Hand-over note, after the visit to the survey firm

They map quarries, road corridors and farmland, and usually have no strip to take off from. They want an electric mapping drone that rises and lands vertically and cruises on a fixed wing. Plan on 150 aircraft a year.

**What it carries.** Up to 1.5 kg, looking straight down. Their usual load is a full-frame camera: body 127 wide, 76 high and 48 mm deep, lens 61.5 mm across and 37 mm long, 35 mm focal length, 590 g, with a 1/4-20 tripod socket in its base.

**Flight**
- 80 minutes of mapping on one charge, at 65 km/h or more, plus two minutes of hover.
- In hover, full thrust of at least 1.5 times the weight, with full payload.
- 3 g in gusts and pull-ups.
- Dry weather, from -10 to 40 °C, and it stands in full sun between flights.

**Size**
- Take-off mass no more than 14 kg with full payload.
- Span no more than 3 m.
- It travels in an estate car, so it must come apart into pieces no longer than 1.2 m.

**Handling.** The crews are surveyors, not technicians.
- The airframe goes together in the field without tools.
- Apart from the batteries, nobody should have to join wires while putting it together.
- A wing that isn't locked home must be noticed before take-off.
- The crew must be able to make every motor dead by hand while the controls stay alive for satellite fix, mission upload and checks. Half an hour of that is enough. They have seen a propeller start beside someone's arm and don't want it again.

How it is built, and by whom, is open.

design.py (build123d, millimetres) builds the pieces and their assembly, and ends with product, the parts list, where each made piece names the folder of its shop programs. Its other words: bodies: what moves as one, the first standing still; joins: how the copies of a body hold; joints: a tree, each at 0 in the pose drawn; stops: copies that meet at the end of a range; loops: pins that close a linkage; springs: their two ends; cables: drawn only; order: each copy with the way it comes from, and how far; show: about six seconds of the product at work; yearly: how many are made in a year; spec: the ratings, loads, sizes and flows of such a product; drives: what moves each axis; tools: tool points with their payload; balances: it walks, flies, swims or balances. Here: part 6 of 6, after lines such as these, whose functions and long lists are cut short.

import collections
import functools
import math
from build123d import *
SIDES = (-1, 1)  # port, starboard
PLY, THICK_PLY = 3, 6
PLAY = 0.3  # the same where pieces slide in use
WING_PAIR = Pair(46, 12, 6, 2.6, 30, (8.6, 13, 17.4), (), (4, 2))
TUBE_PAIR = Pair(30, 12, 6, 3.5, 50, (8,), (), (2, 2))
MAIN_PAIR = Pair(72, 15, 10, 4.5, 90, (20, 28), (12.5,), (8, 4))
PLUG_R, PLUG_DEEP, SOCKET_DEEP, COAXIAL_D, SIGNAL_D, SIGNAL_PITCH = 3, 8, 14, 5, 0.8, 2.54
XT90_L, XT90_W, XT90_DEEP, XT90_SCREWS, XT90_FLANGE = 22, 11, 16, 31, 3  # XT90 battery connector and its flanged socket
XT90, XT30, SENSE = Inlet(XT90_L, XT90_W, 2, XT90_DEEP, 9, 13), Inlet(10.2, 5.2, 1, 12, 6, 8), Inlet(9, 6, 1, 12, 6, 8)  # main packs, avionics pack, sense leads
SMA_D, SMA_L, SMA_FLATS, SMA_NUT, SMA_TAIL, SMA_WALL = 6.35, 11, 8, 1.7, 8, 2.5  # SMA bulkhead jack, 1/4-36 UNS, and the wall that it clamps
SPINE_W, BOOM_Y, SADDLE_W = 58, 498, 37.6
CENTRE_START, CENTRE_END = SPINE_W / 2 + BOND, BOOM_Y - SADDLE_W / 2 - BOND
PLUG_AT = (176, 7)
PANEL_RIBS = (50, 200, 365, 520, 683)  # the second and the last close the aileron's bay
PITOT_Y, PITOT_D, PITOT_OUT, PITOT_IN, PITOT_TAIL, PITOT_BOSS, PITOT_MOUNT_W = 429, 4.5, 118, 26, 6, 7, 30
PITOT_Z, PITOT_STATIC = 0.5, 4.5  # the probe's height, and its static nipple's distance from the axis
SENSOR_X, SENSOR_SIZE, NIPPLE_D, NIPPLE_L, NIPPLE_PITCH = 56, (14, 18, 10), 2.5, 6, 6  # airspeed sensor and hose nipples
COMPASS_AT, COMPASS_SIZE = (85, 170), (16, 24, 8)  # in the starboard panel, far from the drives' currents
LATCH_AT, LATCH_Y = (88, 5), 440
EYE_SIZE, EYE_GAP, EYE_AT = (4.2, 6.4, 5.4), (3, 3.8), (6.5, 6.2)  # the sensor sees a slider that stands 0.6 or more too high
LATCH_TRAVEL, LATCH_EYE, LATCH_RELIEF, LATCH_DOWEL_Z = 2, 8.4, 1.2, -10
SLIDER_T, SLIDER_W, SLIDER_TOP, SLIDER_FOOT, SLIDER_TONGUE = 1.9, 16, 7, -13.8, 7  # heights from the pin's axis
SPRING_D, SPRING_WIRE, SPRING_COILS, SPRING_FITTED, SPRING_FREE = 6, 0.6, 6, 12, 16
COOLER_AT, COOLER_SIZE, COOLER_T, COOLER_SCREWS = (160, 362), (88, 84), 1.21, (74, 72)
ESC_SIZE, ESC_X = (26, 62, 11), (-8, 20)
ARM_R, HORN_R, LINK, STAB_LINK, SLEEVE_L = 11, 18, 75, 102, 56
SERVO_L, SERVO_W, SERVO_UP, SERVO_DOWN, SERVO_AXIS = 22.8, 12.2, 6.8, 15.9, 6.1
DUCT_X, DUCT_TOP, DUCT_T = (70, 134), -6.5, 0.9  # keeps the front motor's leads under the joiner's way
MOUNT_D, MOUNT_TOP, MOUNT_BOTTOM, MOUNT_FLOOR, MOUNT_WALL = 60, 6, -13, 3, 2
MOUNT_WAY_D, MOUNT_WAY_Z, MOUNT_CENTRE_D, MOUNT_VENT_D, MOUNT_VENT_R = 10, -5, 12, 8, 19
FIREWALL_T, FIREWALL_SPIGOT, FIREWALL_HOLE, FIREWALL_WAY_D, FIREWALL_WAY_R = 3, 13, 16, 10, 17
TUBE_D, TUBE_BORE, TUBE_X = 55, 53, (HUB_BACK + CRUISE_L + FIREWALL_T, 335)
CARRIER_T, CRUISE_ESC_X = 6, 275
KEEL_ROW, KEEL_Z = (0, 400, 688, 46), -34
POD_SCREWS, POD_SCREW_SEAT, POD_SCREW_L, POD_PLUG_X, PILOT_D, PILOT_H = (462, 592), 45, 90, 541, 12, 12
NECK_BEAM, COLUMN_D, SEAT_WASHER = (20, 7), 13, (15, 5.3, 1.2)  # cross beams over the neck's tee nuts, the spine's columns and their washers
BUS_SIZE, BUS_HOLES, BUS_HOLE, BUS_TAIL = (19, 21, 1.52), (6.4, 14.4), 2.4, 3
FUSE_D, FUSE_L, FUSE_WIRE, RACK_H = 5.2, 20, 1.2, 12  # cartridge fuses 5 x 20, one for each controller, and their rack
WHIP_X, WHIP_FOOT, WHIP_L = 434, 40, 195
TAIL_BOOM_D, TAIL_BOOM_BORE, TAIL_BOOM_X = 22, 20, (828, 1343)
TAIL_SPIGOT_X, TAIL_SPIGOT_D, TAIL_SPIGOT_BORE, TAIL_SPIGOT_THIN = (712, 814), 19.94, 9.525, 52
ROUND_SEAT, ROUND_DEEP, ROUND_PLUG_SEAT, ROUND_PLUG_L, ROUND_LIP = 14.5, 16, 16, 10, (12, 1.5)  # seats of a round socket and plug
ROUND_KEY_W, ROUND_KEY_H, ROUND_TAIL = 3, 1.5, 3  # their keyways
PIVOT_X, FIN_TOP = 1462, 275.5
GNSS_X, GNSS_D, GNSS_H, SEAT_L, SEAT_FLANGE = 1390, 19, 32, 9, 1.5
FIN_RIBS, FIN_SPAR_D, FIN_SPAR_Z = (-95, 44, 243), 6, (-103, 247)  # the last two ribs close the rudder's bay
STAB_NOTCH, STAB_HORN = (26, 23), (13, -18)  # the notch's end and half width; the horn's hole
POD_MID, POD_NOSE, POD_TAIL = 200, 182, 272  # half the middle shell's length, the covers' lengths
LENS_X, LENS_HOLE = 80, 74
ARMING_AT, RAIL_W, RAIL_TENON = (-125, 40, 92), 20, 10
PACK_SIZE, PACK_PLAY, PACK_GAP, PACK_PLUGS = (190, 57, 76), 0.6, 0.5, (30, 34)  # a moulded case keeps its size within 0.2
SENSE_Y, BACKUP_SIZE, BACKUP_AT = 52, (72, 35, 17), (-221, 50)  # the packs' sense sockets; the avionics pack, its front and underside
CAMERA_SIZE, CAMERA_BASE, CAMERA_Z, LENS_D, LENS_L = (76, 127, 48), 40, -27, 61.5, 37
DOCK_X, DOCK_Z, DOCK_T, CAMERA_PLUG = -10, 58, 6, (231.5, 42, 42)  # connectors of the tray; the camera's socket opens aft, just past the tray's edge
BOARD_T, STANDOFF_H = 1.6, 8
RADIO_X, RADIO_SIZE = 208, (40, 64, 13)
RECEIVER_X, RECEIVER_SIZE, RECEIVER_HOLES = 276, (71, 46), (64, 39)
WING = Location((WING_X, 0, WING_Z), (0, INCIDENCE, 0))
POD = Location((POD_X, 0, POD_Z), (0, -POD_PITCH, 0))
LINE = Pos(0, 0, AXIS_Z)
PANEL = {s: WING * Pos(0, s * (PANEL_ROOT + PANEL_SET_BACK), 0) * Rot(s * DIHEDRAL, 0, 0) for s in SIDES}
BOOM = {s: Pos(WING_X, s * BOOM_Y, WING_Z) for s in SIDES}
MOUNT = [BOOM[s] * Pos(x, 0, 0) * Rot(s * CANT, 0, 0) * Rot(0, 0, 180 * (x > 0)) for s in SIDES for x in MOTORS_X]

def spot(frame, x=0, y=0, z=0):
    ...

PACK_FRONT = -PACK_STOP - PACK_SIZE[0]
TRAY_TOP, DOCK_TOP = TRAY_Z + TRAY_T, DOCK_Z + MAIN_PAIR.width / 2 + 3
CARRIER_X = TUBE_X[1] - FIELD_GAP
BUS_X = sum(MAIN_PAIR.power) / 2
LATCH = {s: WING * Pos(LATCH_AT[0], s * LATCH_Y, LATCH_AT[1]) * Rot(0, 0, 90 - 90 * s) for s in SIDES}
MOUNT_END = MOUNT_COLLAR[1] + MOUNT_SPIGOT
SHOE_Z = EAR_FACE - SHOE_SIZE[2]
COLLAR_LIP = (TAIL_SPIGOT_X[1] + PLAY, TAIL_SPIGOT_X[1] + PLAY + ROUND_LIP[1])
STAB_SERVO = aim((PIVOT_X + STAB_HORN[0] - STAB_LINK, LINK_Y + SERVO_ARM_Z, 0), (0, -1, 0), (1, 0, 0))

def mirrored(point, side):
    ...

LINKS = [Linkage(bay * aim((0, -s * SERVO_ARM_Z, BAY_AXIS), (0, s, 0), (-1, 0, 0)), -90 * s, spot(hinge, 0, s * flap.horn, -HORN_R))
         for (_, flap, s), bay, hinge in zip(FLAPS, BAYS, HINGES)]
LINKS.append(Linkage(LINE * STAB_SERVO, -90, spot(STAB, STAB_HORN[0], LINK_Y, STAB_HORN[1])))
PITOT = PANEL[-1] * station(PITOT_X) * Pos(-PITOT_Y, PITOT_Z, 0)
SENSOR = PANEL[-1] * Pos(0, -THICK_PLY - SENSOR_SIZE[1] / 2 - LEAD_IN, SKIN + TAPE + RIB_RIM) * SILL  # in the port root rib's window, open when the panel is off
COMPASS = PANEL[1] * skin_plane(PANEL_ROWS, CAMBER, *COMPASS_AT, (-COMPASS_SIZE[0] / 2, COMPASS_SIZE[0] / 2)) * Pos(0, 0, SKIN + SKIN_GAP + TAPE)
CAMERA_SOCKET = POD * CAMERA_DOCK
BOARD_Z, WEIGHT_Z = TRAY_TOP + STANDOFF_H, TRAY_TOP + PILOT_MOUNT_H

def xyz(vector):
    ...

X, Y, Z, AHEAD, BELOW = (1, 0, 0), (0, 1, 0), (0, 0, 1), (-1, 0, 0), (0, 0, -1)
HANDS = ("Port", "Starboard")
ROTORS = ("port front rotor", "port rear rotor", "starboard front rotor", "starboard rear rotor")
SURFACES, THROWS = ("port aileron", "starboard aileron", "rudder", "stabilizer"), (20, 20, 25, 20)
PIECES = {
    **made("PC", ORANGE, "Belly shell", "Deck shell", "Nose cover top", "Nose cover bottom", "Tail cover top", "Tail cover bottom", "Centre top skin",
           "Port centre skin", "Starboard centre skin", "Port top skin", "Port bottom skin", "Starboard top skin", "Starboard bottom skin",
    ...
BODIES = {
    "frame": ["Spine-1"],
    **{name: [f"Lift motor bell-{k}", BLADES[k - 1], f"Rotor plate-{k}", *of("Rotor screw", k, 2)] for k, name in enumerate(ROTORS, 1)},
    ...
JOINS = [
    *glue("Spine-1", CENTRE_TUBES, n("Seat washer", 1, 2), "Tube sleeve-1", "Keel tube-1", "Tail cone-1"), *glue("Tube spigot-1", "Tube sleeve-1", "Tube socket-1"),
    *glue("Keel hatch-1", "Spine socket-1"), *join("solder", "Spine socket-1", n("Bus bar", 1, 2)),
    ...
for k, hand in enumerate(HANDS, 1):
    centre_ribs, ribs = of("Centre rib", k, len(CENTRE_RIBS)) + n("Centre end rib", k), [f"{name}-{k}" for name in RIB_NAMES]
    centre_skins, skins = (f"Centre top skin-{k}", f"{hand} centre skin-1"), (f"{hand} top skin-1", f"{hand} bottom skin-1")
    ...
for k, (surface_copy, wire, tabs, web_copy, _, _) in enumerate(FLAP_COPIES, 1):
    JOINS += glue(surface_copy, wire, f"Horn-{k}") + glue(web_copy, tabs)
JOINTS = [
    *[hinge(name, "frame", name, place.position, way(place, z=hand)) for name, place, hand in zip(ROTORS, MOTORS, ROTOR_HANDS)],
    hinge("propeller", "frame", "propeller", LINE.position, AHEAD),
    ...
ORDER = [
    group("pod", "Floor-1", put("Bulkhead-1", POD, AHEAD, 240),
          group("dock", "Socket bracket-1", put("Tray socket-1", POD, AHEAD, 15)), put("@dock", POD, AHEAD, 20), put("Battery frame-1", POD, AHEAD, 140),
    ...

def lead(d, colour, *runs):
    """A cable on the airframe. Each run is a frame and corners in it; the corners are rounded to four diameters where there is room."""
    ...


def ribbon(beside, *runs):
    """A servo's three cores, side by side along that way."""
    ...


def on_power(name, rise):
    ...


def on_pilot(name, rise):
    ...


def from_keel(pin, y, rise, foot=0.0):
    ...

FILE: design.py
def from_bus(pole, column, side):
    """From the top of a fuse on the plus bar (pole -1), or from a hole in the minus bar."""
    foot = BUS_SIZE[2] + FUSE_L * (pole < 0)
    return from_keel(pole * BUS_X + column * BUS_HOLES[0], side * BUS_HOLES[1] / 2, max(foot + 6, 14), foot)


def from_dock(y, to_x, row=0):
    return [(x, y, DOCK_Z + row * OUTER_ROW) for x in (DOCK_BACK, to_x)]


def to_dock(y, row):
    return [(x, y, DOCK_Z + row * OUTER_ROW) for x in (-60, DOCK_FRONT)]


def on_inlet(inlet, y, side, reach):
    """The back of a plug (side -1) or of its socket in the front frame, and a corner so far from it."""
    back = -POD_MID - THICK_PLY / 2 + (inlet.deep if side > 0 else -inlet.grip)
    return [(back + side * d, y, PACK_Z) for d in (0, reach)]


def to_neck(pin):
    return LINE, (POD_PLUG_X + pin, 0, -82), (POD_PLUG_X + pin, 0, KEEL_Z - PLUG_DEEP)


def outboard(frame, side, *corners):
    return frame, *[mirrored(corner, side) for corner in corners]


(BATTERY_PIN, DRIVES_PIN), RADIO_PIN, GNSS_PIN, SERVO_PIN, SIGNAL_PIN = MAIN_PAIR.power, -MAIN_PAIR.coaxial[0], MAIN_PAIR.coaxial[0], 4, -4
DOCK_FRONT, DOCK_BACK, POWER_RISE = DOCK_X - SOCKET_DEEP, DOCK_X + PLUG_DEEP, DOCK_Z - BOARD_Z - BOARD_T
OUTER_ROW, OUTER_COLUMN = [(count - 1) * SIGNAL_PITCH / 2 for count in MAIN_PAIR.signals[::-1]]
POLES, PHASES = (("red", -1), ("black", 1)), (("blue", -1.7, -1), ("yellow", 1.7, -1), ("grey", 0, 1.7))
PLUG_X, PLUG_Z = PLUG_AT
PACK_Y, PACK_Z = PACK_PLUGS
SOCKET_BACK, PLUG_BACK = XT90_DEEP - POD_MID - THICK_PLY / 2, -POD_MID - THICK_PLY / 2 - XT90.grip
ARMING_PINS = [[(ARMING_AT[0] + s * XT90_L / 4, ARMING_AT[1], z) for z in (PACK_Z, ARMING_AT[2] - XT90_DEEP)] for s in SIDES]
RADIO_TOP, RECEIVER_TOP = TRAY_TOP + RADIO_SIZE[2], BOARD_Z + BOARD_T + 6
ESC_ENDS, WING_SOCKET_BACK, BOOM_PLUG_BACK = [COOLER_AT[1] + s * ESC_SIZE[1] / 2 for s in SIDES], CENTRE_END - SOCKET_DEEP, SADDLE_W / 2 - PLUG_DEEP
CRUISE_ESC_Z, CRUISE_ESC_ENDS = SHOE_Z - ESC_SIZE[2] / 2, [CRUISE_ESC_X + s * ESC_SIZE[1] / 2 for s in SIDES]
TAIL_PLUG_BACK, JACK_TAIL = COLLAR_LIP[0] + ROUND_PLUG_L, -SMA_WALL - SMA_TAIL
FIN_WAY_X, COLUMN_WAY_Y = GNSS_X - 18, COLUMN_D / 2 + 2.5

# Rails
#   Drives, 44.4 V, 37 A in hover, 80 A peak: port pack, arming plug with its 80 A fuse and starboard pack in series, through the tray's connector to the
#     power board's shunt, and back through it to the pod's connector and its two bus bars; from there a fuse of 30 A for each controller.
#     The autopilot keeps the five controllers' sum within 80 A. The arming plug is the stop: pulled, it cuts every drive, and the controls stay on.
#     From a distance, the radio's own output shorts the five controllers' signals, past the processor; a controller stops its motor when its signal ends.
#     A latch on the autopilot board sets this stop when the controls come on, and when the drives' rail has been dead for a second; only the ground station releases it.
#   Controls, 2 A as a rule and 8 A at most, fed twice through a diode each: from the drives' rail (fuse 7 A, clamp 82 V, cut-off above 57 V), and
#     from the avionics pack (11.1 V, 1 Ah, fuse 10 A), whose plug switches the controls on. It carries them alone for half an hour at 20 W.
#   Four converters on that rail, each behind its own fuse:
#     7.4 V, 5 A: both aileron servos.   7.4 V, 5 A: rudder and stabilizer servos. A servo takes 1.8 A at its peak, through its own 3 A fuse, feed and return.
#     7.4 V, 2 A: camera.   5 V, 2.5 A: autopilot, and through a fast fuse each, radio, receiver and wing sensors.
#   3.3 V, 0.3 A, on the autopilot board: processor, gyroscopes, barometer, log memory, CAN transceiver.
# Loads
#   Lift motors, limited to 20 A each, which gives 5200 rpm and 51 N against 30 N in hover: controllers on the cooling plates,
#     three phases through wing socket, boom plug and boom; autopilot outputs 1 to 4.
#   Cruise motor, limited to 25 A: controller in the motor tube, fed through the tube's plug; output 5.
#   Aileron servos: three-core leads through wing socket, boom plugs and panel socket; outputs 6 and 7.
#   Rudder and stabilizer servos: three-core leads through the tail's plug and boom; outputs 8 and 9.
#   Airspeed sensor (port) and compass (starboard): 5 V and CAN through the same connectors as the ailerons.
#   Latch sensors: the wing's 5 V and an autopilot input each. It refuses take-off unless both sliders are down and both panels answer on the CAN bus.
#   Packs: each sense lead brings a thermistor, and the starboard one the midpoint behind 10 kilohm, to the power board, which also reads the avionics pack.
#     The weaker pack sets the warnings, and take-off is refused if the two differ by more than 0.6 V.
#   Camera: 7.4 V, shutter and feedback through the plug on its sled's post.
#   Radio and receiver: a serial lead each from the autopilot, and a coaxial lead to each antenna's jack. No brakes, encoders or fans.
# A sheathed lead of several cores, such as the servos' between two connectors, is drawn as one cable
# Motors, controllers and servos have in-line plugs and a loop of slack behind their covers; their leads are drawn unbroken and short
CABLES = [
    *[lead(5, colour, (POD, *[(x, s * PACK_Y + t * XT90_L / 4, z) for x, z in ((PACK_FRONT, -4), (-238, -4), (-238, PACK_Z), (PLUG_BACK, PACK_Z))]))
      for s in SIDES for colour, t in POLES],
    *[lead(5, colour, (POD, *[(x, t * (PACK_Y + XT90_L / 4), PACK_Z) for x in (SOCKET_BACK, -172)], (-145, t * 27, DOCK_Z), *[(x, t * BATTERY_PIN, DOCK_Z) for x in (-110, DOCK_FRONT)]))
      for colour, t in POLES],
    *[lead(2.5, "grey", (POD, *[(x, s * SENSE_Y, -4) for x in (PACK_FRONT, -226)], *on_inlet(SENSE, s * SENSE_Y, -1, 15)[::-1])) for s in SIDES],
    *[lead(2.5, "grey", (POD, *on_inlet(SENSE, s * SENSE_Y, 1, 75), *to_dock(s * SIGNAL_PITCH - 2 * SIGNAL_PITCH, -1))) for s in SIDES],
    *[lead(2.2, colour, (POD, *[(BACKUP_AT[0] - d, t * 2.5, BACKUP_AT[1] + BACKUP_SIZE[2] / 2) for d in (0, 12)], *on_inlet(XT30, t * 2.5, -1, 22)[::-1])) for colour, t in POLES],
    *[lead(2.2, colour, (POD, *on_inlet(XT30, t * 2.5, 1, 15), (-150, t * 2.5, PACK_Z + 8), *to_dock(t * SIGNAL_PITCH + 2 * SIGNAL_PITCH, -1))) for colour, t in POLES],
    lead(5, "red", (POD, *[(x, PACK_Y - XT90_L / 4, PACK_Z) for x in (SOCKET_BACK, -170)], *ARMING_PINS[0])),
    lead(5, "black", (POD, *[(x, XT90_L / 4 - PACK_Y, PACK_Z) for x in (SOCKET_BACK, -150)], *ARMING_PINS[1])),
    *[lead(5, colour, (POD, *[(DOCK_FRONT - d, t * DRIVES_PIN, DOCK_Z) for d in (0, 26)], *[(x, 3 * t, 77) for x in (DOCK_FRONT - 26, end)]), to_neck(t * BUS_X))
      for (colour, t), end in zip(POLES, (-12, 30))],
    *[lead(d, colour, (POD, *[(DOCK_FRONT - dx, pin, DOCK_Z) for dx in (0, 14)], *[(x, y, 80) for x in (DOCK_FRONT - 14, 12)]), to_neck(pin))
      for d, colour, pin, y in ((4.5, "orange", SERVO_PIN, 8), (3.5, "grey", SIGNAL_PIN, -8), (2.5, "black", RADIO_PIN, -12), (2.5, "black", GNSS_PIN, 12))],

    *[lead(5, colour, (POD, (DOCK_BACK, t * BATTERY_PIN, DOCK_Z), *on_power(f"battery {pole}", POWER_RISE)[::-1])) for (colour, t), pole in zip(POLES, ("plus", "minus"))],
    *[lead(5, colour, (POD, *from_dock(t * DRIVES_PIN, 28), *on_power(f"drives {pole}", POWER_RISE)[::-1])) for (colour, t), pole in zip(POLES, ("plus", "minus"))],
    *[lead(3.2, "orange", (POD, *from_dock(y, 55), *on_power(f"{where} servos", POWER_RISE)[::-1])) for where, y in (("wing", SERVO_PIN - 1.6), ("tail", SERVO_PIN + 1.6))],
    lead(3.5, "red", (POD, *from_dock(OUTER_COLUMN, 12, 1), *on_power("backup", POWER_RISE + 7)[::-1])),
    lead(2.5, "grey", (POD, *from_dock(-OUTER_COLUMN, 12, -1), *on_power("packs", POWER_RISE - 6)[::-1])),
    lead(1.6, "white", (POD, *from_dock(0, 100, 1), *on_pilot("latches", 15)[::-1])),
    lead(3.5, "grey", (POD, *from_dock(SIGNAL_PIN, 100), *on_pilot("outputs", 15)[::-1])),
    lead(2.5, "black", (POD, *from_dock(RADIO_PIN, 100), *[(RADIO_X, -22, RADIO_TOP + up) for up in (18, 0)])),
    lead(2.5, "black", (POD, *from_dock(GNSS_PIN, 40), (70, GNSS_PIN, DOCK_Z + 7), *[(RECEIVER_X - 20, -9, RECEIVER_TOP + up) for up in (20, 0)])),
    lead(3, "grey", (POD, *on_power("autopilot", 12), *on_pilot("power", 10)[::-1])),
    lead(2.5, "grey", (POD, *on_pilot("radio", 11), *[(RADIO_X - 14, -9, RADIO_TOP + up) for up in (10, 0)])),
    lead(2.5, "grey", (POD, *on_pilot("receiver", 14), *[(RECEIVER_X - 20, 9, RECEIVER_TOP + up) for up in (10, 0)])),
    *[lead(2.5, colour, (POD, *start, (185, CAMERA_PLUG[1] - 1.5 * y, 58)), (CAMERA_SOCKET, *[(0, y, -ROUND_DEEP - ROUND_TAIL - d) for d in (10, 0)]))
      for colour, y, start in (("orange", -2, on_power("camera", 15)), ("grey", 2, on_pilot("camera", 18)))],
    lead(3.5, "grey", (CAMERA_SOCKET, *[(0, 0, PLAY + ROUND_PLUG_L + d) for d in (0, 14)]),
         (POD, (CAMERA_PLUG[0] + 24, CAMERA_PLUG[1], 10), (LENS_X + CAMERA_SIZE[0] - CAMERA_BASE, CAMERA_PLUG[1], 0))),

    lead(2.5, "black", from_keel(RADIO_PIN, 0, 18), (LINE, (500, 0, -2), (485, -14, -5), (462, -12, 4), (WHIP_X, 0, 4), (WHIP_X, 0, WHIP_FOOT + JACK_TAIL))),
    *[lead(3.5, colour, from_bus(t, -1, t), (LINE, *([(535, 15, -4), (503, 15, -3)] if t > 0 else [(500, -7, 6)]), (480, t * COLUMN_WAY_Y, 0), (TUBE_X[1] + SOCKET_DEEP, t * TUBE_PAIR.power[0], 0)))
      for colour, t in POLES],
    lead(1.6, "white", from_keel(SIGNAL_PIN, 0, 9), (LINE, (500, 0, -11), (POD_SCREWS[0], -COLUMN_WAY_Y, -6), *[(x, 0, 0) for x in (420, TUBE_X[1] + SOCKET_DEEP)])),
    *[lead(d, colour, (LINE, *[(CARRIER_X - PLUG_DEEP - dx, y, 0) for dx in (0, 5.5)], *[(CRUISE_ESC_ENDS[1] + dx, y, CRUISE_ESC_Z - 3) for dx in (5.5, 0)]))
      for d, colour, y in (*[(3.5, colour, t * TUBE_PAIR.power[0]) for colour, t in POLES], (1.6, "white", 0))],
    *[lead(3.2, colour, (LINE, *[(CRUISE_ESC_ENDS[0] - d, 7 * t, CRUISE_ESC_Z) for d in (0, 15)], *[(x, dy, FIREWALL_WAY_R + dz) for x in (150, TUBE_X[0] - FIREWALL_T)]))
      for (colour, dy, dz), t in zip(PHASES, (-1, 1, 0))],
    *[lead(d, colour, from_keel(pin, 0, 16), (LINE, (POD_SCREWS[1], t * COLUMN_WAY_Y, 0), (690, t * 2.5, 0), (TAIL_SPIGOT_X[1] - ROUND_DEEP - ROUND_TAIL, t * 2.5, 0)))
      for d, colour, pin, t in ((3, "orange", SERVO_PIN, 1), (2.5, "black", GNSS_PIN, -1))],
    *ribbon(Y, (LINE, (TAIL_PLUG_BACK, 4, -3), (TAIL_BOOM_X[1] + 1, 4, -3)), (LINE * STAB_SERVO, *[(SERVO_AXIS - SERVO_L - d, -4.5, -9.5) for d in (4, 0)])),
    *ribbon(Y, (LINE, (TAIL_PLUG_BACK, -4, 3), (TAIL_BOOM_X[1] + 3, -4, 4), (FIN_WAY_X - 1.5, -4, 12), (FIN_WAY_X - 1.5, -3, 22), (FIN_WAY_X - 1.5, 0, 38),
                       (FIN_WAY_X - 1.5, 0, 52)), (LINKS[2].servo, *[(-8, 0, -SERVO_DOWN - d) for d in (9, 0)])),
    lead(2.5, "black", (LINE, (TAIL_PLUG_BACK, 0, 5), (TAIL_BOOM_X[1] + 3, -1.5, 5.5), (FIN_WAY_X + 1.3, -3, 12.5), (FIN_WAY_X + 1.3, -3, 24), (FIN_WAY_X + 1.3, 0, 38),
                        (FIN_WAY_X + 1.3, 0, 52), (FIN_WAY_X + 3, -4, 66), (FIN_WAY_X + 3, -4, 135), (FIN_WAY_X, 0, 170), (FIN_WAY_X, 0, FIN_RIBS[2] + 8),
                        *[(GNSS_X, 0, FIN_TOP + SEAT_FLANGE + JACK_TAIL - d) for d in (8, 0)])),
    lead(2.5, "grey", outboard(PANEL[1], 1, *[(PLUG_X - 6, y, PLUG_Z) for y in (SOCKET_DEEP, 70)], (155, 100, 21), (105, 100, 21)),
         (COMPASS, *[(0, -COMPASS_SIZE[1] / 2 - d, COMPASS_SIZE[2] / 2) for d in (20, 0)])),
    lead(2.5, "grey", outboard(PANEL[-1], -1, *[(PLUG_X - 6, y, PLUG_Z) for y in (SOCKET_DEEP, 34)], (150, 36, 22.5), (100, 36, 22.5)),
         (SENSOR, *[(0, -3, SENSOR_SIZE[2] + up) for up in (14, 0)])),
    *[lead(4, "white", (PITOT, *start), outboard(PANEL[-1], -1, *zip(xs, PANEL_RIBS[2::-1], (6, 6, 2))),
           (SENSOR, *[(t * NIPPLE_PITCH / 2, -SENSOR_SIZE[1] / 2 - NIPPLE_L - d, SENSOR_SIZE[2] / 2) for d in (10, 0)]))
      for t, xs, start in ((1, (125, 92, 61), [(0, 0, PITOT_IN + NIPPLE_L + d) for d in (0, 20)]),
                           (-1, (112, 84, 55), [(PITOT_STATIC, 0, PITOT_IN + NIPPLE_L + d) for d in (0, 12)]))],
]
for k, s in enumerate(SIDES):
    for m, x in enumerate(ESC_X):
        esc_x, way_x = COOLER_AT[0] + x, 142.5 + 10 * m
        CABLES += [lead(d, colour, *start, outboard(WING, s, (way_x + dx, 6, z), (way_x + dx, 60, z), (esc_x + 7 * t, 280, 2), (esc_x + 7 * t, ESC_ENDS[0], -1)))
                   for d, colour, start, dx, z, t in ((3.5, "red", [from_bus(-1, m, s), outboard(LINE, s, (550, 11.5 - 4.3 * m, 6.5))], 0, 3.5, -1),
                                                      (3.5, "black", [from_bus(1, m, s)], 4.5, 3.5, 1),
                                                      (1.6, "white", [from_keel(SIGNAL_PIN + 2 * m, s * SIGNAL_PITCH, 12)], 2, 9, 0))]
        fore = 2 * m - 1
        for (colour, dy, dz), t, pin in zip(PHASES, (-1, 1, 0), (0, 2, 1)):
            pin_x = PLUG_X + fore * WING_PAIR.power[::fore][pin]
            CABLES += [lead(3, colour, outboard(WING, s, *[(esc_x + 7 * t, ESC_ENDS[1] + d, -1) for d in (0, 15)], *[(pin_x, WING_SOCKET_BACK - d, PLUG_Z) for d in (15, 0)])),
                       lead(3, colour, outboard(WING, s, *[(pin_x, BOOM_Y + y, PLUG_Z) for y in (-BOOM_PLUG_BACK, 1.8 - fore * t * 3)]),
                            outboard(BOOM[s], s, *[(x, 1.5 - fore * t * 3.1, -10) for x in ((DUCT_X[1] + 6, DUCT_X[0] - 6), (212, 230))[m]]),
                            (MOUNT[2 * k + m], (MOUNT_END, dy, MOUNT_WAY_Z + dz), (MOUNT_VENT_R + dz - 0.5, dy, MOUNT_WAY_Z + dz), (MOUNT_VENT_R + dz - 0.5, dy, MOUNT_TOP)))]
    CABLES += [lead(3, "orange", from_keel(SERVO_PIN, s * SIGNAL_PITCH, 14), outboard(WING, s, (156, 4, 13.5), (156, 60, 13.5), (PLUG_X, 280, 12), (PLUG_X, WING_SOCKET_BACK, PLUG_Z + 2))),
               lead(1.6, "white", from_keel(0, s * OUTER_ROW, 16), outboard(WING, s, (146, 4, 14.5), (146, 60, 14.5), (135, 75, 23.5), (102, 85, 23.5), (90, 110, 14), (90, LATCH_Y - 14, 14)),
                    (LATCH[s], *[(x, y, EYE_AT[1] + EYE_SIZE[2] - 1) for x, y in ((14, -12), (14, 0), (EYE_AT[0] + EYE_SIZE[0] / 2, 0))])),
               lead(3, "orange", (WING, *[(PLUG_X, s * BOOM_Y + t * BOOM_PLUG_BACK, PLUG_Z + 2) for t in SIDES])),
               *ribbon(X, outboard(PANEL[s], s, (PLUG_X + 14, SOCKET_DEEP, PLUG_Z), (PLUG_X + 14, 340, 5)), (LINKS[k].servo, *[(-8, 0, -SERVO_DOWN - d) for d in (15, 0)]))]

product = {
    "name": "VTOL fixed-wing mapping drone",
    "yearly": 150,
    "pieces": PIECES,
    "bodies": BODIES,
    "joins": JOINS,
    "joints": JOINTS,
    "stops": [{"joint": f"{hand.lower()} latch", "at": at, "between": [f"Latch slider-{k}", f"Latch dowel-{k}"]} for k, hand in enumerate(HANDS, 1) for at in (0, LATCH_TRAVEL)],
    "loops": [{"between": [f"{name} pushrod", name], "at": xyz(link.horn), "axis": xyz(link.axis)} for name, link in zip(SURFACES, LINKS)],
    "springs": [{"copy": f"Latch spring-{k}", "from": ["frame", xyz(spot(LATCH[s], z=SLIDER_TOP + SPRING_FITTED))],
                 "to": [f"{hand.lower()} latch", xyz(spot(LATCH[s], z=SLIDER_TOP))]} for k, (s, hand) in enumerate(zip(SIDES, HANDS), 1)],
    "drives": [*[{"joint": name, "by": [f"Lift motor base-{k}", f"Lift motor bell-{k}"], "rated": 0.9, "peak": 1.4, "speed": 31000} for k, name in enumerate(ROTORS, 1)],
               {"joint": "propeller", "by": ["Cruise motor base-1", "Cruise motor bell-1"], "rated": 0.7, "peak": 1.15, "speed": 48000},
               *[{"joint": name, "by": [f"Servo-{k}", f"Servo arm-{k}"], "rated": round(0.35 * ratio, 2), "peak": round(0.9 * ratio, 2), "speed": round(400 / ratio)}
                 for k, (name, ratio) in enumerate(zip(SURFACES, 3 * [HORN_R / ARM_R] + [-STAB_HORN[1] / ARM_R]), 1)]],
    "tools": [{"on": "Camera sled-1", "at": xyz(spot(POD, LENS_X, 0, CAMERA_Z)), "payload_kg": 1.5}],  # the bay's rating; the camera that is drawn counts toward it
    "balances": True,
    "cables": CABLES,
    "order": ORDER,
    "show": [{"move": {name: 1080 for name in ROTORS}, "seconds": 1.5, "steady": True},
             {"move": {**{name: 2160 for name in ROTORS}, "propeller": 1080, "stabilizer": -20}, "seconds": 1.5, "steady": True},
             {"move": {"propeller": 2160, "port aileron": 20, "starboard aileron": -20, "rudder": 25, "stabilizer": 10}, "seconds": 1.2, "steady": True},
             {"move": {"propeller": 3240, "port aileron": -20, "starboard aileron": 20, "rudder": -25, "stabilizer": 20}, "seconds": 1.2, "steady": True},
             {"move": {**{name: 3240 for name in ROTORS}, "propeller": 3600, **{name: 0 for name in SURFACES}}, "seconds": 1.4, "steady": True}],
    "spec": {"size": [None, 2600, None], "grams": 12000, "volts": 44.4},
}
